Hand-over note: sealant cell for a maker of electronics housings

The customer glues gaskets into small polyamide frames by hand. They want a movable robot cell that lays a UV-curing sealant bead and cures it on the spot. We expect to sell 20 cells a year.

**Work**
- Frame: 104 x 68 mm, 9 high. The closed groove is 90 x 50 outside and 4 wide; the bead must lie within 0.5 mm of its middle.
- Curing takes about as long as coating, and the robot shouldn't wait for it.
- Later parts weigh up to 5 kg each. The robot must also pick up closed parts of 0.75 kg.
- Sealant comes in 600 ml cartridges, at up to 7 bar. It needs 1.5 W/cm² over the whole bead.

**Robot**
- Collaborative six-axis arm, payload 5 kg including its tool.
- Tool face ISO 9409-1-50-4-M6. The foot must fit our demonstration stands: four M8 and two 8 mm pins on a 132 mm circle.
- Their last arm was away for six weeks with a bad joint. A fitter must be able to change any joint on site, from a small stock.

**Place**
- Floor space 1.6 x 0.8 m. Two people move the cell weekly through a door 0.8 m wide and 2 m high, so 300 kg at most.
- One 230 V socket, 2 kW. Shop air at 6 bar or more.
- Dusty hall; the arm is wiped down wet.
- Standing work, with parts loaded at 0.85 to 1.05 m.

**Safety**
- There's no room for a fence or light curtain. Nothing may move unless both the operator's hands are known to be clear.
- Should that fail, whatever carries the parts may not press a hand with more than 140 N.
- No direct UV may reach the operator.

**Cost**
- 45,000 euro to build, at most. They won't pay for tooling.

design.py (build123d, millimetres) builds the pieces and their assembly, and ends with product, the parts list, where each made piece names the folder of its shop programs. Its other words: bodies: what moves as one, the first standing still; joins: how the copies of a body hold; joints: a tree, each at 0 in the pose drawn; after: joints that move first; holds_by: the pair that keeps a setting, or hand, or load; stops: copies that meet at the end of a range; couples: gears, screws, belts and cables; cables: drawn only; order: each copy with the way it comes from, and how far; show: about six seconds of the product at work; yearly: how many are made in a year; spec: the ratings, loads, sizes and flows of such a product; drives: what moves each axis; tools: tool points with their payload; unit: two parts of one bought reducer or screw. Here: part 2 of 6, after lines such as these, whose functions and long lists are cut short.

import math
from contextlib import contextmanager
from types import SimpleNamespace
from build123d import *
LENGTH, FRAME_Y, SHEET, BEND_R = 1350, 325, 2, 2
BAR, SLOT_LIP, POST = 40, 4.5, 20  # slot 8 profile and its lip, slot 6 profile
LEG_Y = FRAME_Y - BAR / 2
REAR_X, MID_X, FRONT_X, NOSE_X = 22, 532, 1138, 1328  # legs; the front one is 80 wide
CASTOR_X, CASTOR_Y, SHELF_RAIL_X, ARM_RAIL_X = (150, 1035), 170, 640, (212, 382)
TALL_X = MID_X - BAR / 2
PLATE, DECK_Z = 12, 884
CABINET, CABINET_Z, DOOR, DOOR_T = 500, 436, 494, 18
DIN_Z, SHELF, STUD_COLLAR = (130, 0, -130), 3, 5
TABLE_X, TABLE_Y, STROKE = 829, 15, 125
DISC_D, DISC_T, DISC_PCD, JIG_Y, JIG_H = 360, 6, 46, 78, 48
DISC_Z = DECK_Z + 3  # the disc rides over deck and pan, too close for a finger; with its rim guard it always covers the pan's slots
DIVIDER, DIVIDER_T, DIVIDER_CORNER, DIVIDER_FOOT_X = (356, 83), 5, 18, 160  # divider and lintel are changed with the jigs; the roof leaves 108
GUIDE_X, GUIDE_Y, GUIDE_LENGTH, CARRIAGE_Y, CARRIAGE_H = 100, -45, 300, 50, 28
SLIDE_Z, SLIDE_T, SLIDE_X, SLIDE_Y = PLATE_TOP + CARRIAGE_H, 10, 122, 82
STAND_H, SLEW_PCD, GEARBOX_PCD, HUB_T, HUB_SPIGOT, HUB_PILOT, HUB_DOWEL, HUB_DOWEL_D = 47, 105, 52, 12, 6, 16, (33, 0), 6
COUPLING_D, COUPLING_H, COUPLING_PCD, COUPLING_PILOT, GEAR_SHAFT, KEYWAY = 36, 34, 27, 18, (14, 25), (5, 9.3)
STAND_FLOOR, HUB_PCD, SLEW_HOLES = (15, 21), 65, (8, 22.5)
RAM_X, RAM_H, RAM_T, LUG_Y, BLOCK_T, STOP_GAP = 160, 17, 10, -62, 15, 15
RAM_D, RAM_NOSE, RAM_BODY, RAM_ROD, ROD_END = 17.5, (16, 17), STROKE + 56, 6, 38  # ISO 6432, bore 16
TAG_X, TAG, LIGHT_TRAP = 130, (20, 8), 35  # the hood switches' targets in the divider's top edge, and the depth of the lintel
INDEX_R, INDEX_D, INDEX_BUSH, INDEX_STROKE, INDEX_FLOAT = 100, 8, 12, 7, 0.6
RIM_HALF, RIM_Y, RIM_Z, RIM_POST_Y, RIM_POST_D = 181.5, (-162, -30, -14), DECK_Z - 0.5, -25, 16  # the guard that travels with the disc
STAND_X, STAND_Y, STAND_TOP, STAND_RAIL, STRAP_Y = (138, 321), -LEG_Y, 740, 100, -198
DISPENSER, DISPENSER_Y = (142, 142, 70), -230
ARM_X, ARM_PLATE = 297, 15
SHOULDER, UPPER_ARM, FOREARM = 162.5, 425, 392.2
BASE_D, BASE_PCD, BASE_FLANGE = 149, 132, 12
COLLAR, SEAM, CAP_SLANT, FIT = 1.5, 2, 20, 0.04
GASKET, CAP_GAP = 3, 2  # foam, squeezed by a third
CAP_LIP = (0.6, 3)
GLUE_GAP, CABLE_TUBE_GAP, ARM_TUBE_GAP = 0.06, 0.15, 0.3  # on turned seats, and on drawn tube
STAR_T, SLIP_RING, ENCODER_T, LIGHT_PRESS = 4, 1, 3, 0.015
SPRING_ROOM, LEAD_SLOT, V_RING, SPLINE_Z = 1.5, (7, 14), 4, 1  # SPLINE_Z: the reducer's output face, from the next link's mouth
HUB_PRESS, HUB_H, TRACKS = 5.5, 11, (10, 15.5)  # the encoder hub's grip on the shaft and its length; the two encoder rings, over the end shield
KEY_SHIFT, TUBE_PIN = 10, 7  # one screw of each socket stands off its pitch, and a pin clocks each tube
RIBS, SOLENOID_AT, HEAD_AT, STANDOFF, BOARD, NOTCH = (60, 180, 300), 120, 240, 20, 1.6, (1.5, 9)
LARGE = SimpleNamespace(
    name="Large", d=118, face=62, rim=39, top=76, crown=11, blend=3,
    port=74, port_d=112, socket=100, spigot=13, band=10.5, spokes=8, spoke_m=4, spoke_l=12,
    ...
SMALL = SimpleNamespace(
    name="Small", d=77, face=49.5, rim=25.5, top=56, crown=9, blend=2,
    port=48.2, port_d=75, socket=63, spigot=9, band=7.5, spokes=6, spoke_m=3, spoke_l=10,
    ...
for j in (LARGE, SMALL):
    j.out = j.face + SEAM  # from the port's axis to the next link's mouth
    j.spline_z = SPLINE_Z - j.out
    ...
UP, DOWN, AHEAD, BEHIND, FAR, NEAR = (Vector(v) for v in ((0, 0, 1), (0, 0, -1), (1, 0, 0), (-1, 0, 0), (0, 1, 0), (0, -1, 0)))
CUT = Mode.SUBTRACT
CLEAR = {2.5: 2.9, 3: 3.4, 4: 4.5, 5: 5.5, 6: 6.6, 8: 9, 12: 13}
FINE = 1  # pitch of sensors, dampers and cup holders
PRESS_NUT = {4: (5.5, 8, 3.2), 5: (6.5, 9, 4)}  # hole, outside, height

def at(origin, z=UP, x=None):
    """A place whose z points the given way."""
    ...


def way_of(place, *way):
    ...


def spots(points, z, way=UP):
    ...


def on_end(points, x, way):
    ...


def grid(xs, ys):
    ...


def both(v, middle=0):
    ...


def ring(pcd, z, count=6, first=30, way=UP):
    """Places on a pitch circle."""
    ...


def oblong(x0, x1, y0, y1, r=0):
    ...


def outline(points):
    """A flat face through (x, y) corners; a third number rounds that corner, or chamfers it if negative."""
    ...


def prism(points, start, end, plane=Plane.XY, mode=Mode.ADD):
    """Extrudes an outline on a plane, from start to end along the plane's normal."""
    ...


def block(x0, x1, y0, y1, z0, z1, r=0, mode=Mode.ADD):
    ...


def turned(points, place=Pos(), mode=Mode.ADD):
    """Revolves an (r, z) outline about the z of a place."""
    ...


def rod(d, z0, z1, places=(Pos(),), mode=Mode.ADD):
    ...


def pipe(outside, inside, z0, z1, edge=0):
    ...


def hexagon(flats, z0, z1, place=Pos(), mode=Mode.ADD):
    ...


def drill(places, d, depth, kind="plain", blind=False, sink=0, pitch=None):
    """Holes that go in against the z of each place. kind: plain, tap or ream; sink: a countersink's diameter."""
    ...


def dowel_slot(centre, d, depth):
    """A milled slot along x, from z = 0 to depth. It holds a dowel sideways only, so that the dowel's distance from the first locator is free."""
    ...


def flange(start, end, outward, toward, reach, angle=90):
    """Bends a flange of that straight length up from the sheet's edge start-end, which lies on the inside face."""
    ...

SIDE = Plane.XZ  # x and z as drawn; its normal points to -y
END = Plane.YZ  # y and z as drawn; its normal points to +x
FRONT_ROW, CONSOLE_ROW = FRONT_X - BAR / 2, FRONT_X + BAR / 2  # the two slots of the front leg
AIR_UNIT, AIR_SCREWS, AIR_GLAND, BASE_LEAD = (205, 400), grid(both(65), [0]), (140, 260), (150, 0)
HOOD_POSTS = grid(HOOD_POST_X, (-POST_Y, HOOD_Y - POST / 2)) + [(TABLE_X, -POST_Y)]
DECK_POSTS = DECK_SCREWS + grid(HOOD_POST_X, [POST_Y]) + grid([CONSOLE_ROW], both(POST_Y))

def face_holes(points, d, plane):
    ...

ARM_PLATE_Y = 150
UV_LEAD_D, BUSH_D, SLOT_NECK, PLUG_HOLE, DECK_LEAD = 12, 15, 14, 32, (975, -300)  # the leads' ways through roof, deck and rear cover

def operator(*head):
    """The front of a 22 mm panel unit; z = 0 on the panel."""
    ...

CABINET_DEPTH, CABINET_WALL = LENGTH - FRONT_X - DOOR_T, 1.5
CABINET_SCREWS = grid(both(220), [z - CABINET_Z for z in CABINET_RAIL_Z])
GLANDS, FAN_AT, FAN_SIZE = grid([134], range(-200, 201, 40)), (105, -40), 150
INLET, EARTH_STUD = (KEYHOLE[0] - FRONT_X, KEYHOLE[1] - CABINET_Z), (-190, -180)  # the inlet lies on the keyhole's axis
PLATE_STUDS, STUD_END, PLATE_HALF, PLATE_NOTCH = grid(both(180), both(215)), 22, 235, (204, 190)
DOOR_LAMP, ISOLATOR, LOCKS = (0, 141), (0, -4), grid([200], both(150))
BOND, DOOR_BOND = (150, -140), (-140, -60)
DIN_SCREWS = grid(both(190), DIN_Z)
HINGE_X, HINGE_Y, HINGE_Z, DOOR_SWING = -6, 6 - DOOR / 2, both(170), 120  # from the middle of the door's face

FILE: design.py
def make_cabinet():
    """Its origin is the middle of its back."""
    h, w = CABINET / 2, CABINET_WALL
    with BuildPart() as p:
        prism(oblong(-h, h, -h, h, 3), 0, CABINET_DEPTH, END)
        prism(oblong(w - h, h - w, w - h, h - w, 1.5), w, CABINET_DEPTH - w, END, CUT)
        prism(oblong(12 - h, h - 12, 12 - h, h - 12, 3), w, CABINET_DEPTH, END, CUT)
        rod(CLEAR[8], 0, w, on_end(CABINET_SCREWS, 0, AHEAD), CUT)
        for stud in on_end(PLATE_STUDS, 0, AHEAD):  # collar studs for the mounting plate
            turned([(0, w), (8, w), (8, w + STUD_COLLAR), (4, w + STUD_COLLAR), (4, STUD_END, -0.8), (0, STUD_END)], stud)
        rod(22.5, h - w, h, [at((INLET[0], 0, INLET[1]), NEAR)], CUT)
        rod(22.5, h - w, h, spots(GLANDS, 0), CUT)
        prism(oblong(*both(62.5, FAN_AT[0]), *both(62.5, FAN_AT[1])), -h, h, SIDE, CUT)
        rod(6, w - h, 14 - h, [Pos(*BOND)])  # earth stud
        for z in HINGE_Z:
            pin = Pos(CABINET_DEPTH + DOOR_T + HINGE_X, HINGE_Y, z)
            block(CABINET_DEPTH - w, pin.position.X, HINGE_Y - 0.9, HINGE_Y + 3, *both(10, z))  # the door stops on this arm
            rod(7.5, -10, 10, [pin])
            rod(4.1, -10, 10, [pin], CUT)
    return p.part


def make_cabinet_door():
    """Its origin is the middle of its face."""
    h, w = DOOR / 2, CABINET_WALL
    with BuildPart() as p:
        prism(oblong(-h, h, -h, h, 3), -DOOR_T, 0, END)
        prism(oblong(w - h, h - w, w - h, h - w, 1.5), -DOOR_T, -w, END, CUT)
        rod(22.5, -w, 0, [at((0, y, z), AHEAD) for y, z in (DOOR_LAMP, ISOLATOR, *LOCKS)], CUT)
        rod(6, -14, -w, [at((0, *DOOR_BOND), AHEAD)])  # earth stud
        block(-DOOR_T, 2 - DOOR_T, -h, HINGE_Y + 1, -h, h, mode=CUT)
        for z in HINGE_Z:
            block(HINGE_X - 4, -w, -h, HINGE_Y + 4, *both(22, z))
            block(-DOOR_T, -w, -h, HINGE_Y + 4, *both(10.2, z), mode=CUT)
        rod(4, HINGE_Z[0] - 22, h, [Pos(HINGE_X, HINGE_Y)], CUT)
    return p.part


def make_hinge_pin():
    """One rod for both hinges, from above."""
    top, end = DOOR / 2, HINGE_Z[0] - 22
    with BuildPart() as p:
        turned([(0, end), (2, end, -0.5), (2, top), (3.5, top), (3.5, top + 2, 1), (0, top + 2)])
    return p.part


def make_door_lock():
    with BuildPart() as p:
        block(-17, 17, -29, 29, 0, 8, 5)
        rod(22, -16, 0)
        rod(20, 2, 8, mode=CUT)
        rod(10.1, -16, 2, mode=CUT)
        block(-6, 6, -24, -16, 6, 8, 2, CUT)
    return p.part


def make_lock_spindle():
    with BuildPart() as p:
        turned([(0, -19.5), (5, -19.5), (5, 2), (7, 2), (7, 3), (3, 3), (3, 7), (0, 7)])
        block(-1.5, 1.5, -6.5, 6.5, 3, 7)  # double bit
        block(-3.5, 3.5, -3.5, 3.5, -22.5, -19.5)
    return p.part


def make_lock_cam():
    """It catches 6 behind the cabinet's rim."""
    with BuildPart() as p:
        block(-9, 44, -9, 9, -22.5, -19.5, 6)
        block(-3.5, 3.5, -3.5, 3.5, -22.5, -19.5, mode=CUT)
    return p.part


def make_isolator_plate():
    with BuildPart() as p:
        block(-34, 34, -34, 34, 0, 14, 5)
        rod(22, -16, 0)
    return p.part


def make_isolator_knob():
    with BuildPart() as p:
        turned([(0, 14), (32, 14), (31, 28, 2), (0, 28)])
        block(-7, 7, -33, 30, 27, 44, 3)
    return p.part


def make_isolator_switch():
    with BuildPart() as p:
        block(-26, 26, -32, 32, -62, 0, 3)
        rod(22, -16, 0, mode=CUT)
    return p.part


def make_filter_fan():
    h = FAN_SIZE / 2
    with BuildPart() as p:
        block(-h, h, -h - 35, h + 35, 0, 8, 5)
        for y in range(-102, -50, 9):
            block(8 - h, h - 8, y, y + 5, 4, 8, mode=CUT)
        block(-62.5, 62.5, -62.5, 62.5, -28, 0)
    return p.part


def make_cable_gland():
    with BuildPart() as p:
        turned([(7.5, -10), (11, -10), (11, 0), (12, 0), (12, 22, 4), (7.5, 22)])
        hexagon(26, 0, 6)
        rod(15, 0, 6, mode=CUT)
    return p.part


def make_loom_clamp():
    """Holds the door's cables at each end of their loop; z = 0 on its adhesive base."""
    with BuildPart() as p:
        block(-22, 22, -14, 14, 0, 3, 3)
        prism(oblong(-21, 21, 2, 39, 2), -5, 5, SIDE)
        prism(oblong(-19, 19, 22, 37, 2), -5, 5, SIDE, CUT)
    return p.part


def make_mains_inlet():
    return operator((15, 0), (15, 3), (12, 3), (12, 12, -1))


def make_earth_lug(d):
    with BuildPart() as p:
        pipe(d + 5, d + 0.3, 0, 1)
        block(d / 2 + 1, 14, -2.5, 2.5, 0, 1)
        block(8, 14, -2.5, 2.5, 1, 5)
    return p.part


def make_mounting_plate():
    """It hangs on the cabinet's studs. Its corners leave the screws free that hold the cabinet to the frame."""
    y, z = PLATE_NOTCH
    quarter = [(PLATE_HALF, z, 5), (y, z, 5), (y, PLATE_HALF, 5)]
    half = quarter + [(-a, b, r) for a, b, r in quarter[::-1]]
    with BuildPart() as p:
        prism(half + [(-a, -b, r) for a, b, r in half], 0, SHEET, END)
        face_holes(PLATE_STUDS, CLEAR[8], END)
        drill([at((SHEET, y, z), AHEAD) for y, z in [*DIN_SCREWS, EARTH_STUD]], PRESS_NUT[4][0], SHEET)
    return p.part


def make_din_rail():
    """EN 60715, 35 x 7.5."""
    half = [(13.5, 0), (13.5, 6.5), (17.5, 6.5), (17.5, 7.5), (12.5, 7.5), (12.5, 1)]
    with BuildPart() as p:
        prism(half + [(-y, z) for y, z in half[::-1]], -200, 200, END)
        rod(CLEAR[4], 0, 1, spots(grid(both(190), [0]), 0), CUT)
    return p.part


def make_din_unit(wide, high, deep):
    """A unit that clips on the 35 mm rail, with a step for its terminals at each end."""
    half = [(14.5, 4.5), (high / 2, 4.5), (high / 2, 0.65 * deep), (high / 2 - 14, 0.65 * deep), (high / 2 - 14, deep)]
    clip = [(-14.5, 6.5), (-17.5, 6.5), (-17.5, 7.5), (17.5, 7.5), (17.5, 6.5), (14.5, 6.5)]
    with BuildPart() as p:
        prism(half + [(-y, z) for y, z in half[::-1]] + clip, -wide / 2, wide / 2, END)
    return p.part


def make_shelf_unit(long, wide, high):
    """A cased unit with a fixing ear at each end."""
    with BuildPart() as p:
        block(*both(long / 2), *both(wide / 2), 0, high, 6)
        block(*both(long / 2 + 18), -20, 20, 0, 3, 4)
        rod(CLEAR[5], 0, 3, spots(grid(both(long / 2 + 10), [0]), 0), CUT)
        for k in range(4):
            block(-long / 4, long / 4, -wide / 2, 3 - wide / 2, high * (0.55 + 0.08 * k), high * (0.58 + 0.08 * k), mode=CUT)
    return p.part


def make_air_unit():
    """Outside on the rear panel, where a hand reaches it; z points away from the panel, and the air flows along x."""
    down, up = (lambda x: at((x, 0, 24), NEAR)), (lambda x: at((x, 0, 24), FAR))
    with BuildPart() as p:
        block(-80, 80, -22, 22, 0, 46, 4)
        rod(12, 80, 104, [at((0, 0, 24), BEHIND)])  # coupling plug for the supply
        rod(34, 22, 62, [up(-58), up(-12)])  # knobs of the lockable shut-off and of the regulator
        rod(40, 22, 100, [down(-12)])  # filter bowl
        rod(8, 100, 112, [down(-12)])  # drain
        rod(40, 46, 60, [Pos(-12, 0)])  # gauge
        block(16, 46, 22, 62, 9, 39, 2)  # coil of the dump valve
        rod(16, 22, 58, [down(26)])  # its silencer
        block(52, 78, 22, 50, 11, 37, 2)  # pressure switch
        rod(5, 0, 10, spots(AIR_SCREWS, 0), CUT)
    return p.part


def make_valve_island():
    with BuildPart() as p:
        block(-78, 78, -35, 35, 0, 3, 4)
        block(-60, 60, -35, 35, 3, 28, 2)
        for x in (-42, -14, 14, 42):
            block(x - 10, x + 10, -48, 48, 28, 62, 2)
        rod(CLEAR[5], 0, 3, spots(grid(both(70), [0]), 0), CUT)
    return p.part


# name: x, y, half the distance between its screws
MAIN_UNITS = {"Arm controller": (830, 135, 247.5), "UV controller": (790, -160, 185)}
BOOSTER = (150, 80, 120)
REAR_UNITS = {"Valve island": (280, -130, 70), "Air booster": (310, 150, BOOSTER[0] / 2 + 10)}
SHELF_SCREW_Y = 270  # each shelf is screwed to its castor rail, and keeps it from turning on its end screws
MAIN_SHELF_SCREWS, REAR_SHELF_SCREWS = grid((SHELF_RAIL_X, CASTOR_X[1]), [-SHELF_SCREW_Y, -35]), grid([CASTOR_X[0]], both(SHELF_SCREW_Y)) + grid([460], both(LEG_Y))


def shelf(x0, x1, y, screws, units):
    with BuildPart() as p:
        block(x0, x1, -y, y, 0, SHELF, 5)
        face_holes(screws, CLEAR[6], Plane.XY)
        drill([at((x, cy, SHELF)) for cx, cy, half in units.values() for x in both(half, cx)], PRESS_NUT[5][0], SHELF)
    return p.part


def make_main_shelf():
    return shelf(MID_X + 25, FRONT_X - 45, LEG_Y - 22, MAIN_SHELF_SCREWS, MAIN_UNITS)


def make_rear_shelf():
    return shelf(REAR_X + 25, TALL_X - 12, FRAME_Y - 3, REAR_SHELF_SCREWS, REAR_UNITS)


# ================================================================ rear stand

TRAY_X, TRAY_HALF = sum(STAND_X) / 2, (STAND_X[1] - STAND_X[0]) / 2
DISPENSER_SCREWS, DISPENSER_FEET = grid(both(50), (25, 105)), 3


def make_tray():
    edge, y0, y1 = TRAY_HALF + BAR / 2 + 0.5 - BEND_R, DISPENSER_Y - 10, STRAP_Y + 22
    half, y2 = DISPENSER[0] / 2, DISPENSER_Y + DISPENSER_SCREWS[-1][1] + 10
    with BuildPart() as p:
        prism([(-edge, y0), (edge, y0), (edge, y1), (half, y1), (half, y2, 5), (-half, y2, 5), (-half, y1), (-edge, y1)], 0, SHEET)
        face_holes([(x, DISPENSER_Y + y) for x, y in DISPENSER_SCREWS], CLEAR[4], Plane.XY)
        flange((edge, y0, 0), (edge, y1, 0), AHEAD, DOWN, BAR - BEND_R)
        face_holes(grid(both(TRAY_HALF), [STRAP_Y]), CLEAR[6], Plane.XY)
    return p.part


def make_strap():
    half, high, foot = DISPENSER[0] / 2 + 0.3, DISPENSER_FEET + DISPENSER[2] + 0.3, TRAY_HALF + 12
    with BuildPart() as p:
        prism([(-foot, 0), (-foot, 6), (-half - 9, 6), (-half - 9, high + 7, 8), (foot, high + 7, 8), (foot, 0), (half, 0), (half, high), (-half, high), (-half, 0)], -45, 12, SIDE)
        rod(CLEAR[6], 0, 6, spots(grid(both(TRAY_HALF), [0]), 0), CUT)
        rod(14, 6, high + 10, [Pos(TRAY_HALF, 0)], CUT)
    return p.part


def make_dispenser_case():
    with BuildPart() as p:
        prism(oblong(*both(DISPENSER[0] / 2), 0, DISPENSER[2], 4), -DISPENSER[1], -4, SIDE)
        rod(12, -DISPENSER_FEET, 0, spots(DISPENSER_SCREWS, 0))
        rod(4, -DISPENSER_FEET, 5, spots(DISPENSER_SCREWS, 0), CUT)
    return p.part


DISPENSER_PORTS = [(-55, 52), (-15, 50), (25, 54), (55, 56), (55, 28)]


def make_dispenser_panel():
    with BuildPart() as p:
        prism(oblong(*both(DISPENSER[0] / 2), 0, DISPENSER[2], 4), -4, 0, SIDE)
        rod(13, 0, 14, [at((x, 0, z), NEAR) for x, z in DISPENSER_PORTS])
        prism(oblong(-45, 10, 14, 30), 0, 12, SIDE)
        prism(oblong(28, 40, 4, 24), 0, 5, SIDE)
    return p.part


# ================================================================ slide and rotary table

GUIDE_SCREWS_Y = range(-120, 121, 60)
CARRIAGE_SCREWS = grid(both(13), both(13))
PLATE_SCREWS = grid((580, 1070), both(LEG_Y)) + grid((MID_X, FRONT_ROW), both(150))
STOP_Y = (TABLE_Y - STROKE - SLIDE_Y - STOP_GAP - BLOCK_T / 2, TABLE_Y + SLIDE_Y + STOP_GAP + BLOCK_T / 2)
RAM_BLOCK, STOP_H = (TABLE_X + RAM_X, -18.5), CARRIAGE_H + SLIDE_T / 2
PLATE_HOLES, HOME_SENSOR, STATION = [(858, -262), (975, -262), (1070, 200), (600, -25)], (82, 0), (-INDEX_R, 0)
SLIDE_SWITCH, SLIDE_SWITCH_SCREWS = (TABLE_X - SLIDE_X - 0.1, -25), grid([-42], both(10))  # its roller's tip, beside the slide plate, and its screws from there
INDEX_SCREWS, SLIDE_LEAD = [(STATION[0] + x, y) for x, y in grid(both(13), both(11))], (68, 66)
RIM_POSTS, RIM_POST_H = grid((STATION[0], HOME_SENSOR[0]), [RIM_POST_Y]), RIM_Z - SLIDE_Z - SLIDE_T
STAND_R, TRIP_RING, TRIP_GAP, TRIP_Z = 63, 39, 0.6, 37.5
TRIP_SENSOR = Rot(0, 0, 45) * at((STAND_R, 0, TRIP_Z), AHEAD)  # in the bearing stand's wall
SLIDE_BRACKET, PLATE_BRACKET, BRACKET_SCREWS, BRACKET_DROP = Pos(54, -12), Pos(TABLE_X + 140, -55), grid(both(9), [14]), 58  # the ends of the slide's conduit


def make_main_plate():
    with BuildPart() as p:
        block(TALL_X, FRONT_X + BAR, -FRAME_Y, FRAME_Y, 0, PLATE, 3)
        block(TABLE_X - 45, TABLE_X + 75, TABLE_Y - STROKE - 45, TABLE_Y + 45, 0, PLATE, 15, CUT)  # the table's motor and its cable bracket run here
        rod(40, 0, PLATE, spots(PLATE_HOLES, 0), CUT)  # cable ways
        drill(spots(PLATE_SCREWS, PLATE), CLEAR[8], PLATE)
        drill(spots(DECK_POSTS + HOOD_POSTS, 0, DOWN), CLEAR[5], PLATE, sink=11.2)
        drill(spots(grid(both(GUIDE_X, TABLE_X), [GUIDE_Y + y for y in GUIDE_SCREWS_Y]), PLATE), 4, PLATE, "tap")
        drill(spots(grid(both(13, TABLE_X), STOP_Y) + grid(both(17, RAM_BLOCK[0]), RAM_BLOCK[1:]), PLATE), 5, PLATE, "tap")
        drill([PLATE_BRACKET * hole for hole in spots(BRACKET_SCREWS, PLATE)], 4, PLATE, "tap")
        drill([Pos(*SLIDE_SWITCH) * hole for hole in spots(SLIDE_SWITCH_SCREWS, PLATE)], 4, PLATE, "tap")
    return p.part


def make_guide_rail():
    half = [(7.5, 0), (7.5, 5), (5.5, 7), (5.5, 9.5), (7.5, 11.5), (7.5, 15, -1)]
    with BuildPart() as p:
        prism(half + [(-x, *z) for x, *z in half[::-1]], -GUIDE_LENGTH / 2, GUIDE_LENGTH / 2, SIDE)
        rod(CLEAR[4], 0, 15, spots(grid([0], GUIDE_SCREWS_Y), 0), CUT)
        rod(7.5, 9.7, 15, spots(grid([0], GUIDE_SCREWS_Y), 0), CUT)
    return p.part


def make_carriage():
    half = [(17, CARRIAGE_H, -1), (17, 4.3), (7.55, 4.3), (7.55, 5.02), (5.55, 7.02), (5.55, 9.48), (7.55, 11.48), (7.55, 15.05)]
    with BuildPart() as p:
        prism(half + [(-x, *z) for x, *z in half[::-1]], -29, 29, SIDE)
        rod(4, CARRIAGE_H - 8, CARRIAGE_H, spots(CARRIAGE_SCREWS, 0), CUT)
    return p.part


def make_slide_plate():
    with BuildPart() as p:
        prism([(-SLIDE_X, -SLIDE_Y, 6), (RAM_X + 20, -SLIDE_Y, 6), (RAM_X + 20, LUG_Y + 15, 6), (SLIDE_X, LUG_Y + 15, 10), (SLIDE_X, SLIDE_Y, 6), (-SLIDE_X, SLIDE_Y, 6)], 0, SLIDE_T)
        rod(76, 0, SLIDE_T, mode=CUT)
        drill(spots([(cx + x, cy + y) for cx, cy in grid(both(GUIDE_X), both(CARRIAGE_Y)) for x, y in CARRIAGE_SCREWS], SLIDE_T), CLEAR[4], SLIDE_T)
        drill(ring(SLEW_PCD, SLIDE_T, *SLEW_HOLES), 5, SLIDE_T, "tap")
        drill(spots(grid(both(12, RAM_X), [LUG_Y]), SLIDE_T), CLEAR[5], SLIDE_T)
        drill(spots([HOME_SENSOR], SLIDE_T), 12, SLIDE_T, "tap", pitch=FINE)
        drill([SLIDE_BRACKET * hole for hole in spots(BRACKET_SCREWS, SLIDE_T)] + spots(INDEX_SCREWS, SLIDE_T), 4, SLIDE_T, "tap")
        drill(spots([STATION], SLIDE_T), INDEX_BUSH, SLIDE_T, "ream")
        drill(spots(RIM_POSTS, 0, DOWN), CLEAR[5], SLIDE_T, sink=11.2)
        drill(spots([SLIDE_LEAD], SLIDE_T), BUSH_D, SLIDE_T)
    return p.part


def make_cable_bracket():
    """Hangs under a plate, with a gland that grips one end of the slide's conduit."""
    half, fold = 17, BEND_R + SHEET
    with BuildPart() as p:
        prism([(-half, -BRACKET_DROP - half, 8), (half, -BRACKET_DROP - half, 8), (half, -fold), (-half, -fold)], -SHEET, 0, SIDE)
        flange((-half, SHEET, -fold), (half, SHEET, -fold), UP, FAR, 18)
        face_holes([(0, -BRACKET_DROP)], 22.5, SIDE)
        face_holes(BRACKET_SCREWS, CLEAR[4], Plane.XY)
    return p.part


def make_stop_block():
    with BuildPart() as p:
        block(-20, 20, *both(BLOCK_T / 2), 0, 45)
        drill(spots(grid(both(13), [0]), 45), CLEAR[5], 45)
        drill([at((0, BLOCK_T / 2, STOP_H), FAR)], 10, BLOCK_T, "tap", pitch=FINE)
    return p.part


def make_switch_block():
    """Lifts the slide switch to the height of the slide plate."""
    high = STOP_H - 15
    with BuildPart() as p:
        block(-62, -22, -15, 15, 0, high)
        drill(spots(SLIDE_SWITCH_SCREWS, high), CLEAR[4], high)
    return p.part


def make_slide_switch():
    """Drawn pressed in, as the slide plate's edge keeps it until the slide's last 2 mm; only then do its contacts close."""
    with BuildPart() as p:
        block(-70, -15, -15, 15, -15, 15, 2)
        rod(10, 5, 16, [at((0, 0, 0), BEHIND)])
        rod(11, -4, 4, [Pos(-5.5, 0)])  # roller
        rod(CLEAR[4], -15, 15, spots(SLIDE_SWITCH_SCREWS, 0), CUT)
    return p.part


def make_ram_block():
    with BuildPart() as p:
        block(-25, 25, *both(RAM_T / 2), 0, 35)
        drill(spots(grid(both(17), [0]), 35), CLEAR[5], 35)
        drill([at((0, RAM_T / 2, RAM_H), FAR)], RAM_NOSE[0] + 1, RAM_T)  # the ISO 6432 nose, M16 x 1.5, has room to be lined up
    return p.part


def make_ram_lug():
    with BuildPart() as p:
        block(-20, 20, *both(BLOCK_T / 2), -25, 0)
        drill(spots(grid(both(12), [0]), 0), 5, 12, "tap", blind=True)
        drill([at((0, BLOCK_T / 2, RAM_H - CARRIAGE_H), FAR)], RAM_ROD, BLOCK_T, "tap")  # ISO 6432 rod
    return p.part


def make_shock_absorber():
    with BuildPart() as p:
        turned([(0, -40), (5, -40, -1), (5, STOP_GAP, -1), (0, STOP_GAP)])
    return p.part


RAM_REACH = RAM_BLOCK[1] + RAM_T / 2 - TABLE_Y - LUG_Y  # from the cylinder's shoulder to the middle of the lug


def make_air_cylinder():
    """ISO 6432, bore 16; z runs along the rod, from the shoulder."""
    (nose, long), gland = RAM_NOSE, RAM_ROD / 2 + 0.05
    with BuildPart() as p:
        turned([(0, -RAM_BODY), (RAM_D / 2, -RAM_BODY, -1.5), (RAM_D / 2, -16), (10, -16), (10, 0), (nose / 2, 0), (nose / 2, long, -1), (gland, long), (gland, -STROKE - 30), (0, -STROKE - 30)])
    return p.part


def make_piston_rod():
    with BuildPart() as p:
        rod(RAM_ROD, -STROKE - 25, ROD_END)
    return p.part


def make_reed_switch():
    with BuildPart() as p:
        pipe(RAM_D + 2, RAM_D, -5, 5)
        block(-4, 4, RAM_D / 2 + 0.5, 16, -12, 12)
    return p.part


def make_home_sensor():
    with BuildPart() as p:
        rod(12, -SLIDE_T, DISC_Z - SLIDE_Z - SLIDE_T - 2)
    return p.part


INDEX_NOSE = DISC_Z - SLIDE_Z - SLIDE_T - 1.5


def make_index_solenoid():
    """z = 0 on the slide plate, in which its pilot locates it. Its nose guides the bolt to just under the disc."""
    pilot, body = (INDEX_BUSH - FIT / 2) / 2, INDEX_NOSE - 10
    with BuildPart() as p:
        block(-18, 18, -16, 16, 0, 6, 3)
        turned([(0, -4), (pilot, -4, -0.5), (pilot, 0), (12.5, 0), (12.5, body, -1), (8, body), (8, INDEX_NOSE, -0.5), (0, INDEX_NOSE)])
        rod(INDEX_D + 0.01, INDEX_NOSE - 35, INDEX_NOSE, mode=CUT)
        rod(CLEAR[4], 0, 6, [Pos(x - STATION[0], y) for x, y in INDEX_SCREWS], CUT)
    return p.part


def make_index_bolt():
    """Sprung out, as it is without power; its taper draws the table on to its station."""
    r, tip = (INDEX_D - 0.02) / 2, INDEX_NOSE + INDEX_STROKE
    with BuildPart() as p:
        turned([(0, tip - 34), (r, tip - 34), (r, tip - 2.5), (r - 0.8, tip), (0, tip)])
    return p.part


def make_index_bush():
    """Pressed in with its slot along the disc's radius. It holds the bolt sideways only, so that the two stations' radii are free."""
    with BuildPart() as p:
        with BuildSketch():
            Circle((INDEX_BUSH + 0.03) / 2)
            SlotCenterToCenter(2 * INDEX_FLOAT, INDEX_D + FIT, mode=CUT)
        extrude(amount=DISC_T)
        chamfer(p.edges().filter_by(Plane.XY), 0.4)
    return p.part


def make_trip_sensor():
    """The coupling's switching ring covers the upper part of its face, and rises out of its range when the balls leave their seats."""
    with BuildPart() as p:
        rod(8, TRIP_RING / 2 + TRIP_GAP - STAND_R, 8)
    return p.part


def make_rim_post():
    with BuildPart() as p:
        rod(RIM_POST_D, 0, RIM_POST_H)
        drill([at((0, 0, 0), DOWN)], 5, 12, "tap", blind=True)
        drill([Pos(0, 0, RIM_POST_H)], 3, 10, "tap", blind=True)
    return p.part


def make_rim_guard():
    """It travels under the disc and squares it off towards the hood: its two straight edges pass the guard posts at an even 2.5, so that no wedge closes on a finger."""
    edge, (front, corner, back) = RIM_HALF - SHEET - BEND_R, RIM_Y
    with BuildPart() as p:
        prism([(-edge, front), (edge, front), (edge, corner), (edge - 20, back, 5), (20 - edge, back, 5), (-edge, corner)], 0, SHEET)
        rod(92, 0, SHEET, mode=CUT)
        for side in (-1, 1):
            flange((side * edge, front, SHEET), (side * edge, corner, SHEET), AHEAD * side, UP, DISC_Z + DISC_T - RIM_Z - SHEET - BEND_R)
        drill(spots(RIM_POSTS, SHEET), CLEAR[3], SHEET, sink=6.72)
    return p.part


def make_bearing_stand():
    seat, floor = STAND_FLOOR
    with BuildPart() as p:
        turned([(32, 0, -0.5), (STAND_R, 0, -0.5), (STAND_R, STAND_H + 3, -0.5), (60, STAND_H + 3, -0.5), (60, STAND_H), (45, STAND_H, -0.5), (45, floor), (20, floor, -0.5), (20, seat, -0.5), (32, seat)])
        drill(ring(SLEW_PCD, STAND_H, *SLEW_HOLES), CLEAR[5], STAND_H)
        drill(ring(GEARBOX_PCD, floor, 4, 45), CLEAR[5], floor - seat)
        drill([TRIP_SENSOR], 8, STAND_R - 44, "tap", pitch=FINE)
    return p.part


def make_slewing_outer():
    with BuildPart() as p:
        pipe(120 - FIT, 86, 0, 15, 0.6)
        rod(CLEAR[5], 0, 15, ring(SLEW_PCD, 0, *SLEW_HOLES), CUT)
        rod(9.5, 9.5, 15, ring(SLEW_PCD, 0, *SLEW_HOLES), CUT)
    return p.part


def make_slewing_inner():
    with BuildPart() as p:
        pipe(85.8, 55, 0, 15, 0.6)
        rod(5, 0, 15, ring(HUB_PCD, 0, *SLEW_HOLES), CUT)
    return p.part

def make_table_hub():
    """Its spigot centres it in the bearing; its pilot and a dowel locate the disc."""
    r, pilot, recess = 27.5 - FIT / 2, (HUB_PILOT - FIT / 2) / 2, COUPLING_PILOT / 2
    with BuildPart() as p:
        turned([(recess, -HUB_SPIGOT, -0.5), (r, -HUB_SPIGOT, -0.8), (r, 0), (41, 0, -0.5), (41, HUB_T, -0.5), (pilot, HUB_T), (pilot, HUB_T + 4, -0.5),
                (5, HUB_T + 4, -0.3), (5, 2.5 - HUB_SPIGOT), (recess, 2.5 - HUB_SPIGOT)])
        drill(ring(HUB_PCD, HUB_T, *SLEW_HOLES), CLEAR[5], HUB_T)
        drill(ring(COUPLING_PCD, HUB_T, 4, 45), CLEAR[4], HUB_T + HUB_SPIGOT, sink=8.96)
        drill(ring(DISC_PCD, HUB_T), 5, 12, "tap", blind=True)
        drill(spots([HUB_DOWEL], HUB_T), HUB_DOWEL_D, 7, "ream", blind=True)
    return p.part


def make_safety_coupling():
    """A keyed clamp hub, a bellows that takes up the offset of the two shafts, and sprung balls in one set of seats, which move the switching ring when they let go; z = 0 on its flange."""
    r, bore, pilot = COUPLING_D / 2, GEAR_SHAFT[0] / 2, (COUPLING_PILOT - FIT) / 2
    bellows = [point for z in (-14, -11) for point in ((r, z), (r - 4, z), (r - 4, z + 1), (r, z + 1))]
    with BuildPart() as p:
        turned([(bore, -COUPLING_H, -0.5), (r, -COUPLING_H, -0.5), *bellows, (r, 0, -0.5), (pilot, 0), (pilot, 2, -0.4), (0, 2), (0, 19 - COUPLING_H), (bore, 19 - COUPLING_H)])
        pipe(TRIP_RING, COUPLING_D - 2, -17.5, -14.5)
        block(0, KEYWAY[1], *both(KEYWAY[0] / 2), -COUPLING_H, 19 - COUPLING_H, mode=CUT)  # DIN 6885 keyway
        rod(4, -9, 0, ring(COUPLING_PCD, 0, 4, 45), CUT)
    return p.part


def make_table_motor():
    with BuildPart() as p:  # NEMA 23
        turned([(0, -52), (30, -52), (30, 0, -0.5), (20 - FIT / 2, 0), (20 - FIT / 2, 3, -0.5), (7.05, 3), (7.05, -25), (0, -25)])
        prism(oblong(*both(28.5), *both(28.5), -5), -148, -52)
        rod(5, -10, 0, ring(GEARBOX_PCD, 0, 4, 45), CUT)
    return p.part


def make_table_shaft():
    d, long = GEAR_SHAFT
    with BuildPart() as p:
        turned([(0, -24.9), (d / 2, -24.9), (d / 2, long, -0.5), (0, long)])
        block(0, 9, -2.49, 2.49, 8, long - 2)
    return p.part


JIG_SCREWS, FOOT_SCREWS = grid(both(80), both(40)), grid([0], both(15))
JIG_DOWELS, STATIONS = grid(both(70), [0]), grid(both(INDEX_R), [0])


def make_table_disc():
    with BuildPart() as p:
        rod(DISC_D, 0, DISC_T)
        drill([Pos(0, 0, DISC_T)], HUB_PILOT, DISC_T, "ream")
        rod(12, 0, DISC_T, [Pos(*HOME_SENSOR)], CUT)  # the home sensor's mark, under the divider
        drill(ring(HUB_PCD, DISC_T, *SLEW_HOLES), 9.5, DISC_T)  # room for the heads of the hub's screws
        drill(ring(DISC_PCD, DISC_T), CLEAR[5], DISC_T)
        drill(spots([(x, s * JIG_Y + y) for s in (-1, 1) for x, y in JIG_SCREWS], DISC_T), 5, DISC_T, "tap")
        drill(spots([(s * DIVIDER_FOOT_X + x, y) for s in (-1, 1) for x, y in FOOT_SCREWS], DISC_T), 4, DISC_T, "tap")
        drill(spots([(x, s * JIG_Y + y) for s in (-1, 1) for x, y in JIG_DOWELS], DISC_T), 6, DISC_T, "ream")
        dowel_slot(HUB_DOWEL, HUB_DOWEL_D, DISC_T)  # the pilot centres the disc, and the hub's dowel only clocks it; under the divider
        drill(spots(STATIONS, DISC_T), INDEX_BUSH, DISC_T, "ream")
    return p.part


PART, PART_T = (-52, 52, -38, 30), 4  # its flange, which is wider towards the divider
NEST_PLAY, LEAD_IN, DOWEL_HOLE = 0.2, (2, 30), (6.1, 8)  # the lead-in's depth and angle


def make_jig():
    """-y faces the divider."""
    quarter = [(60, 50, 14), (60, 24, 8), (78, 24, 8)]
    half = quarter + [(x, -y, r) for x, y, r in quarter[::-1]]
    nest = oblong(*(edge + math.copysign(NEST_PLAY, edge) for edge in PART), -7)
    with BuildPart() as p:
        block(-90, 90, -52, 52, 0, 6, 8)
        prism(half + [(-x, -y, r) for x, y, r in half], 6, JIG_H)
        fillet(p.edges().group_by(Axis.Z)[-1], 2)
        rod(40, 0, JIG_H, [Pos(0, -62)], CUT)
        prism(nest, JIG_H - PART_T, JIG_H, mode=CUT)
        extrude(Plane.XY.offset(JIG_H - LEAD_IN[0]) * outline(nest), amount=LEAD_IN[0], taper=-LEAD_IN[1], mode=CUT)
        block(-42, 42, -24, 24, 4, JIG_H, 5, CUT)
        rod(6, 0, 4, mode=CUT)
        channel = [(12, JIG_H - 14), (12, JIG_H - 2), (14, JIG_H)]
        prism(channel + [(-y, z) for y, z in channel[::-1]], -80, 80, END, CUT)
        rod(14, JIG_H - 14, JIG_H - 8, spots(grid(both(63), [0]), 0))
        rod(6, JIG_H - 20, JIG_H, spots(grid(both(63), [0]), 0), CUT)
        rod(CLEAR[5], 0, 6, spots(JIG_SCREWS, 0), CUT)
        with BuildSketch():  # one dowel stands in a hole, the other in a slot
            with Locations(JIG_DOWELS[0]):
                Circle(DOWEL_HOLE[0] / 2)
            with Locations(JIG_DOWELS[1]):
                SlotCenterToCenter(2, DOWEL_HOLE[0])
        extrude(amount=DOWEL_HOLE[1], mode=CUT)
    return p.part


def make_workpiece():
    with BuildPart() as p:
        prism(oblong(*PART, -7), 0, PART_T)
        block(-47, 47, -27, 27, PART_T, 8, 7)
        block(-45, 45, -25, 25, PART_T, 8, 5, CUT)  # the groove for the 90 x 50 bead
        block(-41, 41, -21, 21, PART_T, 9, 3)
        block(-39, 39, -19, 19, 0, 9, 2, CUT)
    return p.part


DIVIDER_BOLTS, FOOT_FACE = grid(both(9), [24]), 10


def make_divider():
    half, high = DIVIDER[0] / 2, DIVIDER[1]
    with BuildPart() as p:
        prism([(-half, 0), (half, 0), (half, high, -DIVIDER_CORNER), (-half, high, -DIVIDER_CORNER)], -DIVIDER_T / 2, DIVIDER_T / 2, SIDE)
        rod(5.2, -3, 3, [at((s * DIVIDER_FOOT_X + x, 0, z), FAR) for s in (-1, 1) for x, z in DIVIDER_BOLTS], CUT)
        for x in both(TAG_X):
            prism(oblong(*both(TAG[0] / 2 + 0.1, x), high - TAG[1], high + 1, 0.4), -DIVIDER_T, DIVIDER_T, SIDE, CUT)
    return p.part


def make_divider_foot():
    gap = DIVIDER_T / 2
    with BuildPart() as p:
        prism([(gap, 0), (21, 0), (21, 14, 2), (FOOT_FACE, 14), (FOOT_FACE, 33, 2), (gap, 33)], -15, 15, END)
        block(-3.5, 3.5, 0, 21, 14, 33, mode=CUT)
        rod(CLEAR[4], 0, 14, [Pos(*FOOT_SCREWS[1])], CUT)
        for x, z in DIVIDER_BOLTS:
            turned([(0, -FOOT_FACE), (2.6, -FOOT_FACE), (2.6, -1.88), (4.48, 0), (0, 0)], at((x, FOOT_FACE, z), FAR), CUT)
    return p.part


def make_sleeve_nut():
    """Countersunk like its screw; z = 0 on its head."""
    with BuildPart() as p:
        turned([(2, -15), (2.5, -15), (2.5, -1.98), (4.48, 0), (0, 0), (0, -4), (2, -4)])
        hexagon(2.5, -1.8, 0, mode=CUT)
    return p.part


# ================================================================ arm

def port_of(j):
    """The mouth of a housing's side port; z points out of it."""
    return Pos(j.port, 0, 0) * Rot(0, 90, 0)


def spokes(j, r=None, mouth=Pos()):
    """The radial screws under the band of a socket whose mouth is at z = 0. They fit one way only, which marks the joint's zero."""
    return [mouth * Rot(0, 0, (k + 0.5) * 360 / j.spokes + KEY_SHIFT * (k == 0)) * at((r or j.port_d / 2 - 1, 0, -j.band / 2 - 0.25), AHEAD) for k in range(j.spokes)]


def socket(j, mouth=Pos()):
    """Bore, band seat and screw holes of a socket."""
    r, seat = j.socket / 2, j.port_d / 2 - 1
    turned([(0, 0), (r + 0.5, 0), (r, -0.5), (r, -j.spigot - 0.5), (0, -j.spigot - 0.5)], mouth, CUT)
    turned(oblong(seat, seat + 3, -j.band, 0), mouth, CUT)
    drill(spokes(j, mouth=mouth), CLEAR[j.spoke_m], seat - r + 0.5, sink=2.24 * j.spoke_m)


def spigot_profile(j, wall=7):
    """From the end of a hollow spigot to the rim of its collar."""
    r = (j.socket - FIT) / 2
    return [(j.socket / 2 - wall, -j.spigot, -0.5), (r, -j.spigot, -0.6), (r, 0), (j.port_d / 2 - 1, 0)]


def spigot_holes(j, mouth=Pos(), wall=7):
    drill(spokes(j, j.socket / 2, mouth), j.spoke_m, wall + 0.5, "tap")


def rim_of(j):
    """The slanted face on which the cap sits."""
    return Plane(Pos(0, 0, j.rim) * Rot(0, -CAP_SLANT, 0))


def housing_skin(j, stock=0):
    """Barrel and side port, blended."""
    with BuildPart() as p:
        rod(j.d, -j.face - stock, j.top)
        rod(j.port_d, -j.port, stock, [port_of(j)])
        fillet([e for e in p.edges() if e.geom_type not in (GeomType.LINE, GeomType.CIRCLE)], j.blend)
    return p.part


def housing_pockets(j):
    """What the casting's core leaves hollow and no tool touches: three pockets round the motor, the port, and the cable window."""
    wide, low, high = j.window
    with BuildPart() as p:
        inner, outer, floor = j.stator[0] / 2 + j.wall - 0.5, j.bore / 2 - 1.5, j.gear_z + j.gear_web
        turned([(inner, floor, 2), (outer, floor, 2), (outer, j.rear + 3), (inner, j.rear + 3)])
        with Locations(*[Rot(0, 0, a) * Pos(j.standoff_r, 0) for a in RIBS]):
            Box(j.d / 3, 8, j.d, mode=CUT)
        with BuildPart():
            rod(j.socket - 3, -j.port, 0, [port_of(j)])
            rod(j.d, -j.d, j.d, mode=CUT)
        prism(oblong(*both(wide / 2), low, high, 5), j.standoff_r + 1.5, j.port - 2, END)
    return p.part


def housing(j):
    seat, (wide, split) = j.seat, j.bearing[2:]
    r, web = j.stator[0] / 2, j.bearing_z + wide
    skin, pockets = housing_skin(j), housing_pockets(j)
    with BuildPart() as p:
        add(skin)
        prism(oblong(*both(j.d), *both(j.d)), 0, j.d, rim_of(j), CUT)
        add(pockets, mode=CUT)
        turned([(0, -j.face), (j.gear_d / 2 + 0.5, -j.face), (j.gear_d / 2, 0.5 - j.face), (j.gear_d / 2, j.gear_z), (split / 2 + 2, j.gear_z), (split / 2 + 2, j.bearing_z), (seat / 2, j.bearing_z), (seat / 2, web, -0.5),
                (r - 2, web, 2), (r - 2, j.stator_z[0]), (r, j.stator_z[0]), (r, j.rear, -0.5), (j.bore / 2, j.rear), (j.bore / 2, j.top), (0, j.top)], mode=CUT)  # seats
        socket(j, port_of(j))
        holes = ring(j.gear_pcd, j.gear_z, *j.holes, DOWN)
        in_rib = [any(hole.position.get_angle(way_of(Rot(0, 0, a), j.gear_pcd / 2, 0, j.gear_z)) < 1 for a in RIBS) for hole in holes]
        for blind in sorted(set(in_rib)):
            drill([hole for hole, rib in zip(holes, in_rib) if rib == blind], j.gear_m, j.gear_web, "tap", blind)
        drill(ring(2 * j.standoff_r, j.rear, 3, RIBS[0]), 3, 8, "tap", blind=True)
    return p.part


def make_large_housing():
    return housing(LARGE)


def make_small_housing():
    return housing(SMALL)


def cap(j):
    wall, foot = 2.5, j.board_z + BOARD + j.upper
    posts = ring(2 * j.standoff_r, 0, 3, RIBS[0])
    with BuildPart() as p:
        turned([(0, j.top), (j.d / 2, j.top, j.crown), (j.d / 2, 0), (j.d / 2 - wall, 0), (j.d / 2 - wall, j.top - wall, j.crown - wall), (0, j.top - wall)])
        with BuildPart():  # a boss behind each screw's pocket
            for post in posts:
                prism([(-5, -5, 4.9), (j.d, -5), (j.d, 5), (-5, 5, 4.9)], foot, j.top, Plane(post))
            turned([(0, foot), (j.d / 2 - 1, foot), (j.d / 2 - 1, j.top - 1, j.crown - 1), (0, j.top - 1)], mode=Mode.INTERSECT)
        with BuildPart():  # the lip along its rim
            pipe(j.d + 2 * CAP_LIP[0], j.d - wall, 0, j.top)
            split(bisect_by=rim_of(j).offset(CAP_GAP + CAP_LIP[1]), keep=Keep.BOTTOM)
        prism(oblong(*both(j.d), *both(j.d)), -j.d, CAP_GAP, rim_of(j), CUT)
        rod(CLEAR[3], foot, j.top, posts, CUT)
        for post in posts:
            prism([(-3.3, -3.3, 3.2), (j.d, -3.3), (j.d, 3.3), (-3.3, 3.3, 3.2)], foot + 4, j.top, Plane(post), CUT)
    return p.part


def make_large_cap():
    return cap(LARGE)


def make_small_cap():
    return cap(SMALL)


def gasket(j):
    stretch = 1 / math.cos(math.radians(CAP_SLANT))
    with BuildPart() as p:
        with BuildSketch():
            Ellipse(j.d / 2 * stretch, j.d / 2)
            Ellipse(j.bore / 2 * stretch + 0.4, j.bore / 2 + 0.4, mode=CUT)
        extrude(amount=GASKET)
    return p.part


def make_large_gasket():
    return gasket(LARGE)


def make_small_gasket():
    return gasket(SMALL)


def output_flange(j):
    """z = 0 at the mouth of the socket that it enters. Its recess centres it on the circular spline, and the rim round that backs the seal."""
    recess, seat, rim = (j.spline_d + FIT) / 2, (j.tube[0] + CABLE_TUBE_GAP) / 2, j.race_z + j.out - V_RING
    wall = (j.socket - j.spline_d) / 2 - 0.5
    with BuildPart() as p:
        turned([*spigot_profile(j, wall), (j.port_d / 2 - 1, COLLAR), (j.spline_d / 2 + 3, COLLAR), (j.spline_d / 2 + 3, rim, -0.3), (recess, rim, -0.5), (recess, SPLINE_Z),
                (seat, SPLINE_Z), (seat, -j.out_floor, -0.3), (j.socket / 2 - wall, -j.out_floor)])
        drill(ring(j.out_pcd, -j.out_floor, *j.out_holes, DOWN), CLEAR[j.out_m], SPLINE_Z + j.out_floor)
        spigot_holes(j, wall=wall)
    return p.part


def make_large_output_flange():
    return output_flange(LARGE)


def make_small_output_flange():
    return output_flange(SMALL)


def cable_tube_seat(j):
    """Diameter, start and end of the ground end, which takes the tube's bearing and the output's encoder ring."""
    return j.journal, j.out_floor + j.out + j.journal_z, j.out_floor + j.out + j.encoder_z[1] + ENCODER_T


def cable_tube(j):
    """It goes in last, up to its shoulder in the bearing, so that the glue in the output flange sets with the tube in line."""
    (outside, inside), (d, shoulder, end) = j.tube, cable_tube_seat(j)
    with BuildPart() as p:
        turned([(inside / 2, 0), (outside / 2, 0), (outside / 2, shoulder), (d / 2, shoulder), (d / 2, end, -0.3), (inside / 2, end)])
    return p.part


def make_large_cable_tube():
    return cable_tube(LARGE)


def make_small_cable_tube():
    return cable_tube(SMALL)


def shaft_seats(j):
    """Diameter, start and end of the ground seats: wave generator, two bearings (k5) and encoder hub."""
    bore = j.bearing[0] + 0.01
    return [(j.neck, j.spline_z + 1, j.race_z), (bore, j.gear_z, j.bearing_z + j.bearing[2]), (bore, j.bearing_zs[1], j.hub_z), (j.neck, j.hub_z, j.hub_z + HUB_PRESS)]


def rotor_shaft(j, stock=0):
    """Inside the flexspline it is relieved, so that the front bearing slides freely up to its seat."""
    (neck, z0, front), (seat, relieved, z1), (_, z2, rear), (_, _, z3) = shaft_seats(j)
    r, end, middle, relief = seat / 2 + stock, neck / 2 + stock, (j.rotor_bore - GLUE_GAP) / 2, j.bearing[0] / 2 - 0.15
    with BuildPart() as p:
        turned([(j.shaft_bore / 2, z0, -0.3), (end, z0, -0.3), (end, front), (relief, front), (relief, relieved), (r, relieved), (r, z1), (middle, z1), (middle, z1 + 2), (middle + 1.5, z1 + 2), (middle + 1.5, j.stator_z[0] + 3),
                (middle, j.stator_z[0] + 3), (middle, z2, -0.3), (r, z2), (r, rear, -0.25), (end, rear), (end, z3, -0.3), (j.shaft_bore / 2, z3, -0.3)])
    return p.part


def make_large_rotor_shaft():
    return rotor_shaft(LARGE)


def make_small_rotor_shaft():
    return rotor_shaft(SMALL)


def hub_seats(j):
    """Diameter, start and end of the encoder hub's ground seats: outside for the tolerance ring and the encoder ring, inside for the shaft and the tube's bearing (N6)."""
    d, top = j.sleeve + LIGHT_PRESS, j.hub_z + HUB_H
    return [(d, j.hub_z, j.star_z + STAR_T + 0.5), (d, j.encoder_z[0], top)], [(j.hub, j.hub_z, j.journal_z), (j.tube_bearing[1] - 0.01, j.journal_z, top)]


def encoder_hub(j, stock=0):
    """Pressed on the rotor shaft's end. Its collar parts the brake star from the encoder ring; its shoulder meets the bearing's outer ring only."""
    ((d, z0, z1), (_, z2, top)), ((bore, _, shoulder), (seat, *_)) = hub_seats(j)
    r, collar, bore, seat = d / 2 + stock, j.sleeve / 2 + 2, bore / 2 - stock, seat / 2 - stock
    with BuildPart() as p:
        turned([(bore, z0), (r, z0, -0.3), (r, z1), (collar, z1), (collar, z2), (r, z2), (r, top, -0.3), (seat, top, -0.3), (seat, shoulder), (bore, shoulder)])
    return p.part


def make_large_encoder_hub():
    return encoder_hub(LARGE)


def make_small_encoder_hub():
    return encoder_hub(SMALL)


def brake_places(j, angle):
    """Where the solenoid or the read head stands on the end shield; x points away from the axis."""
    return Rot(0, 0, angle) * Pos(j.brake_r, 0, j.shelf)


EARS, LEAD_X = grid([4], both(9.5)), 10


def end_shield(j):
    """Behind its bearing there is room for the wave spring. The motor's plug passes through its slot."""
    seat, (wide, split), low = j.seat, j.bearing[2:], j.bearing_zs[1]
    r, z0, pilot, hub, lip = j.bore / 2 - 1, j.rear - 1.5, (j.stator[0] - FIT) / 2, seat / 2 + 3.5, low + wide + SPRING_ROOM
    with BuildPart() as p:
        turned([(seat / 2, low, -0.4), (hub, low, -0.3), (hub, z0), (pilot, z0, -0.4), (pilot, j.rear), (r, j.rear, -0.3), (r, j.shelf, -0.3), (hub, j.shelf), (hub, lip + 2, -0.5),
                (split / 2 + 1, lip + 2), (split / 2 + 1, lip), (seat / 2, lip)])
        block(j.stator[0] / 2 + NOTCH[0], j.d, *both(NOTCH[1]), z0, j.shelf, 4, CUT)  # cable way
        with BuildSketch(Plane.XY.offset(z0)):
            with Locations((-j.lead_r, 0)):
                SlotOverall(*LEAD_SLOT[::-1], rotation=90)
        extrude(amount=j.shelf - z0, mode=CUT)
        drill(ring(2 * j.standoff_r, j.shelf, 3, RIBS[0]), CLEAR[3], j.shield)
        drill([brake_places(j, a) * Pos(x, y) for a in (SOLENOID_AT, HEAD_AT) for x, y in EARS], 2.5, j.shield + 1.5, "tap")
    return p.part


def make_lead_bush():
    """An oval liner for the end shield's slot; its head stands on z = 0."""
    wide, long = LEAD_SLOT
    with BuildPart() as p:
        for wall, z0, z1, mode in ((0, -4, 0, Mode.ADD), (0.7, 0, 1, Mode.ADD), (-0.8, -4, 1, CUT)):
            with BuildSketch(Plane.XY.offset(z0)):
                SlotOverall(long + 2 * wall, wide + 2 * wall, rotation=90)
            extrude(amount=z1 - z0, mode=mode)
    return p.part


def make_wave_spring(j):
    """Three waves, drawn 0.3 higher than their room; it preloads both bearings through the sliding ring."""
    inner, outer, thick = j.bearing[3] / 2 + 1, j.bearing[1] / 2 - 0.4, j.spring_t
    rise = SPRING_ROOM + 0.3 - thick
    with BuildPart() as p:
        for k in range(24):
            lows = [rise * (1 - math.cos(math.radians(45 * n))) / 2 for n in (k, k + 1)]
            loft([Rot(0, 0, 15 * n) * (SIDE * outline(oblong(inner, outer, z, z + thick))) for n, z in zip((k, k + 1), lows)], ruled=True)
    return p.part


def make_large_end_shield():
    return end_shield(LARGE)


def make_small_end_shield():
    return end_shield(SMALL)


def brake_star(j):
    """Caught by the pin, it slips on its tolerance ring until the rotor stands."""
    bore, tip = j.sleeve + 2 * SLIP_RING, j.brake_r - 0.3
    with BuildPart() as p:
        with BuildSketch() as s:
            Circle(bore / 2 + 3.2)
            with PolarLocations(tip / 2, 4, SOLENOID_AT - 45):
                Rectangle(tip, 4)
            fillet([v for v in s.vertices() if math.hypot(v.X, v.Y) < tip - 1 and abs(v.Y) > 0.1], 1.5)
        extrude(amount=STAR_T)
        drill([Pos(0, 0, STAR_T)], bore, STAR_T, "ream")
    return p.part


def make_tolerance_ring(j):
    """Corrugated spring steel, drawn as fitted; its flange and the hub's collar keep the star in place."""
    r, crest = j.sleeve / 2, j.sleeve / 2 + SLIP_RING + 0.03
    with BuildPart() as p:
        turned([(r, -0.5), (r + 2.5, -0.5), (r + 2.5, 0), (crest, 0), (crest, STAR_T + 0.5, -0.5), (r, STAR_T + 0.5)])
    return p.part


def make_large_brake_star():
    return brake_star(LARGE)


def make_small_brake_star():
    return brake_star(SMALL)


POWER_PINS, MOTOR_PINS, POWER_HOLE = (-3.75, 0.25), (-4, 0, 4), 1.7  # the plugs' 20 A contacts
MOTOR_PLUG_H = 10


def board_holes(j):
    return ring(2 * j.standoff_r, 0, 3, RIBS[0])


def driver_board(j):
    with BuildPart() as p:
        pipe(j.bore - 2, j.board_hole, 0, BOARD)
        rod(16, 0, BOARD, [Pos(j.bore / 2 - 1, 0)], CUT)  # cable way
        rod(3.2, 0, BOARD, board_holes(j), CUT)
        rod(POWER_HOLE, 0, BOARD, [Pos(x, plug.position.Y) for plug in plug_places(j) for x in POWER_PINS] + spots(grid([-j.lead_r], MOTOR_PINS), 0), CUT)
    return p.part


def make_large_driver_board():
    return driver_board(LARGE)


def make_small_driver_board():
    return driver_board(SMALL)


def plug_places(j):
    """The two bus plugs on a driver board."""
    return spots(grid([0], both(j.bore / 2 - 9)), BOARD)


def make_bus_plug():
    """A header with three slim plugs, for 48 V, its return and the data pair. Each fits its own socket only, and passes the cable tubes beside the others' wires."""
    with BuildPart() as p:
        block(-6, 6, -2.5, 2.5, 0, 3)
        for x, d in zip((*POWER_PINS, -POWER_PINS[0]), (3.6, 3.3, 3)):
            rod(d, 3, 7, [Pos(x, 0)])
    return p.part


def make_motor_plug():
    """It hangs under the board, and ends above the brake star."""
    with BuildPart() as p:
        prism([(-2.3, -5.8, 2.2), (2.3, -5.8, 2.2), (2.3, 5.8, 2.2), (-2.3, 5.8, -1.8)], -MOTOR_PLUG_H, 0)
    return p.part


def make_stator(j):
    (outside, inside), (z0, z1) = j.stator, j.stator_z
    with BuildPart() as p:
        pipe(outside - GLUE_GAP, inside, z0, z1 - 3)
        with PolarLocations((outside + inside) / 4 - 1, 18):
            with Locations((0, 0, z1 - 3)):
                Box((outside - inside) / 2 - 5, inside / 7, 6)  # end turns
    return p.part


def make_rotor(j):
    with BuildPart() as p:
        pipe(j.stator[1] - 1, j.rotor_bore, j.stator_z[0] + 3, j.stator_z[1] - 3, 0.3)
    return p.part


def make_output_bearing(j):
    """The fixed ring of the reducer's crossed roller bearing; its screws clamp the flexspline's brim to the web."""
    with BuildPart() as p:
        pipe(j.gear_d - FIT, j.race_d + 0.1, j.race_z, j.gear_z - j.brim, 0.3)
        rod(CLEAR[j.gear_m], j.race_z, j.gear_z, ring(j.gear_pcd, 0, *j.holes), CUT)
    return p.part


def make_circular_spline(j):
    """The output. It has two teeth more than the flexspline, and turns the same way as the motor."""
    with BuildPart() as p:
        pipe(j.spline_d, j.cup_d + 0.6, j.spline_z, j.race_z, 0.3)
        rod(CLEAR[j.out_m], j.spline_z, j.race_z, ring(j.out_pcd, 0, *j.out_holes), CUT)
    return p.part


def make_output_ring(j):
    with BuildPart() as p:
        pipe(j.race_d, j.cup_d + 2, j.race_z, j.gear_z - j.brim - 1, 0.3)
        rod(j.out_m, j.race_z, j.gear_z, ring(j.out_pcd, 0, *j.out_holes), CUT)
    return p.part


def make_flexspline(j):
    """A hat, open at both ends: brim, diaphragm and toothed sleeve."""
    r, rim, root, low, skin = j.cup_d / 2, (j.gear_d - FIT) / 2, j.race_d / 2 + 1, j.gear_z - j.brim, j.gear_z - 1
    with BuildPart() as p:
        turned([(r - 0.6, j.spline_z + 0.5), (r, j.spline_z + 0.5), (r, skin - 0.6, 0.9), (root, skin - 0.6), (root, low), (rim, low), (rim, j.gear_z, -0.3), (root, j.gear_z), (root, skin), (r - 0.6, skin, 1.5)])
        rod(CLEAR[j.gear_m], low, j.gear_z, ring(j.gear_pcd, 0, *j.holes), CUT)
    return p.part


def make_wave_generator(j):
    with BuildPart() as p:
        with BuildSketch(Plane.XY.offset(j.spline_z + 1)):
            Ellipse(j.cup_d / 2 - 0.7, j.cup_d / 2 - 1.3)
            Circle(j.hub / 2, mode=CUT)
        extrude(amount=j.race_z - j.spline_z - 1)
        rod(3, j.spline_z, j.race_z, ring((j.hub + j.cup_d) / 2 - 2, 0, 2, 0), CUT)  # threads for a puller
    return p.part


def make_joint_seal(j):
    """On the circular spline; its lip runs on the output bearing's fixed ring, and is 0.4 longer than its room."""
    r, low, lip = j.spline_d / 2, j.race_z - V_RING, j.race_z + 0.4
    with BuildPart() as p:
        turned([(r, low), (r + 3, low), (r + 3, low + 2), (r + 2, low + 2), (r + 3.9, lip), (r + 2.9, lip), (r, low + 2.3)])
    return p.part


def make_band(j):
    with BuildPart() as p:
        pipe(1.015 * j.port_d, 0.98 * (j.port_d - 2), -j.band, COLLAR)  # 2 % under its seat
    return p.part


def make_encoder_ring(j, bore, boss=False):
    """A light press fit against a shoulder; a puller takes it off by its two threads. boss: it stops on the inner ring of the tube's bearing."""
    with BuildPart() as p:
        pipe(2 * j.brake_r - 4, bore, 0, ENCODER_T)
        if boss:
            pipe(j.tube_bearing[3], bore, j.hub_z + HUB_H - j.encoder_z[1], 0)
        rod(2.5, 0, ENCODER_T, ring(bore / 2 + j.brake_r - 2, 0, 2, 0), CUT)
    return p.part


PIN_AXIS, PIN_STROKE = at((0, 0, 5.5), AHEAD), 3


def make_brake_solenoid():
    with BuildPart() as p:
        block(3, 15.5, -6, 6, 0, 11, 1)
        block(1, 8, -12.5, 12.5, 0, 1.5, 1)
        rod(3.1, 3, 11, [PIN_AXIS], CUT)
        rod(CLEAR[2.5], 0, 2, [Pos(x, y) for x, y in EARS], CUT)
    return p.part


def make_brake_pin():
    """Pulled back, as it is while the arm has power; the solenoid's spring throws it between the arms of the star."""
    with BuildPart() as p:
        turned([(0, 0.6), (1.5, 0.6, -0.3), (1.5, 11), (0, 11)], PIN_AXIS)
    return p.part


def make_read_head():
    with BuildPart() as p:
        block(1, 8, -12.5, 12.5, 0, 1.5, 1)
        block(1, 5, -6, 6, 0, TRACKS[1] + ENCODER_T)
        for z in TRACKS:
            block(-1.4, 1, -4, 4, z, z + ENCODER_T)
        rod(CLEAR[2.5], 0, 2, [Pos(x, y) for x, y in EARS], CUT)
    return p.part


BASE_H = SHOULDER - LARGE.out
BASE_PIN_D, (BASE_PIN_HOLE, BASE_PIN_SLOT) = 8, grid(both(BASE_PCD / 2), [0])  # one dowel stands in a hole, the other in a slot
BASE_SOCKET = at((-LARGE.port_d / 2, 0, 55), BEHIND)


def make_arm_base():
    with BuildPart() as p:  # 149 across, four M8 on 132
        turned([(45, 0, -1), (BASE_D / 2, 0, -1), (BASE_D / 2, BASE_FLANGE, -2), (LARGE.port_d / 2 + 3, BASE_FLANGE), (LARGE.port_d / 2, BASE_FLANGE + 25), (LARGE.port_d / 2, BASE_H), (45, BASE_H)])
        socket(LARGE, Pos(0, 0, BASE_H))
        drill(ring(BASE_PCD, BASE_FLANGE, 4, 45), 8.5, BASE_FLANGE)
        drill(spots([BASE_PIN_HOLE], BASE_FLANGE), BASE_PIN_D, BASE_FLANGE, "ream")
        dowel_slot(BASE_PIN_SLOT, BASE_PIN_D, BASE_FLANGE)
        drill([BASE_SOCKET], 16, 13, "tap")
    return p.part


def make_base_socket():
    with BuildPart() as p:
        turned([(0, -12), (8, -12, -0.8), (8, 0), (10.5, 0), (10.5, 26, -1), (9, 26), (8, 52, 2), (0, 52)])
    return p.part


ARM_PLATE_SCREWS = grid([x - ARM_X for x in ARM_RAIL_X], both(125))


def make_arm_plate():
    with BuildPart() as p:
        block(ARM_RAIL_X[0] - 20 - ARM_X, ARM_RAIL_X[1] + 20 - ARM_X, *both(ARM_PLATE_Y), 0, ARM_PLATE, 6)
        drill(spots(ARM_PLATE_SCREWS, ARM_PLATE), CLEAR[8], ARM_PLATE)
        drill(ring(BASE_PCD, ARM_PLATE, 4, 45), 8, ARM_PLATE, "tap")
        drill(ring(BASE_PCD, ARM_PLATE, 2, 0), BASE_PIN_D, ARM_PLATE, "ream")
    return p.part


SLEEVE_R = {"Upper arm end": 47, "Forearm root": 38, "Forearm tip": SMALL.port_d / 2}


def tube_pin(r, z, way=BEHIND):
    return at(way * r + UP * z, way)
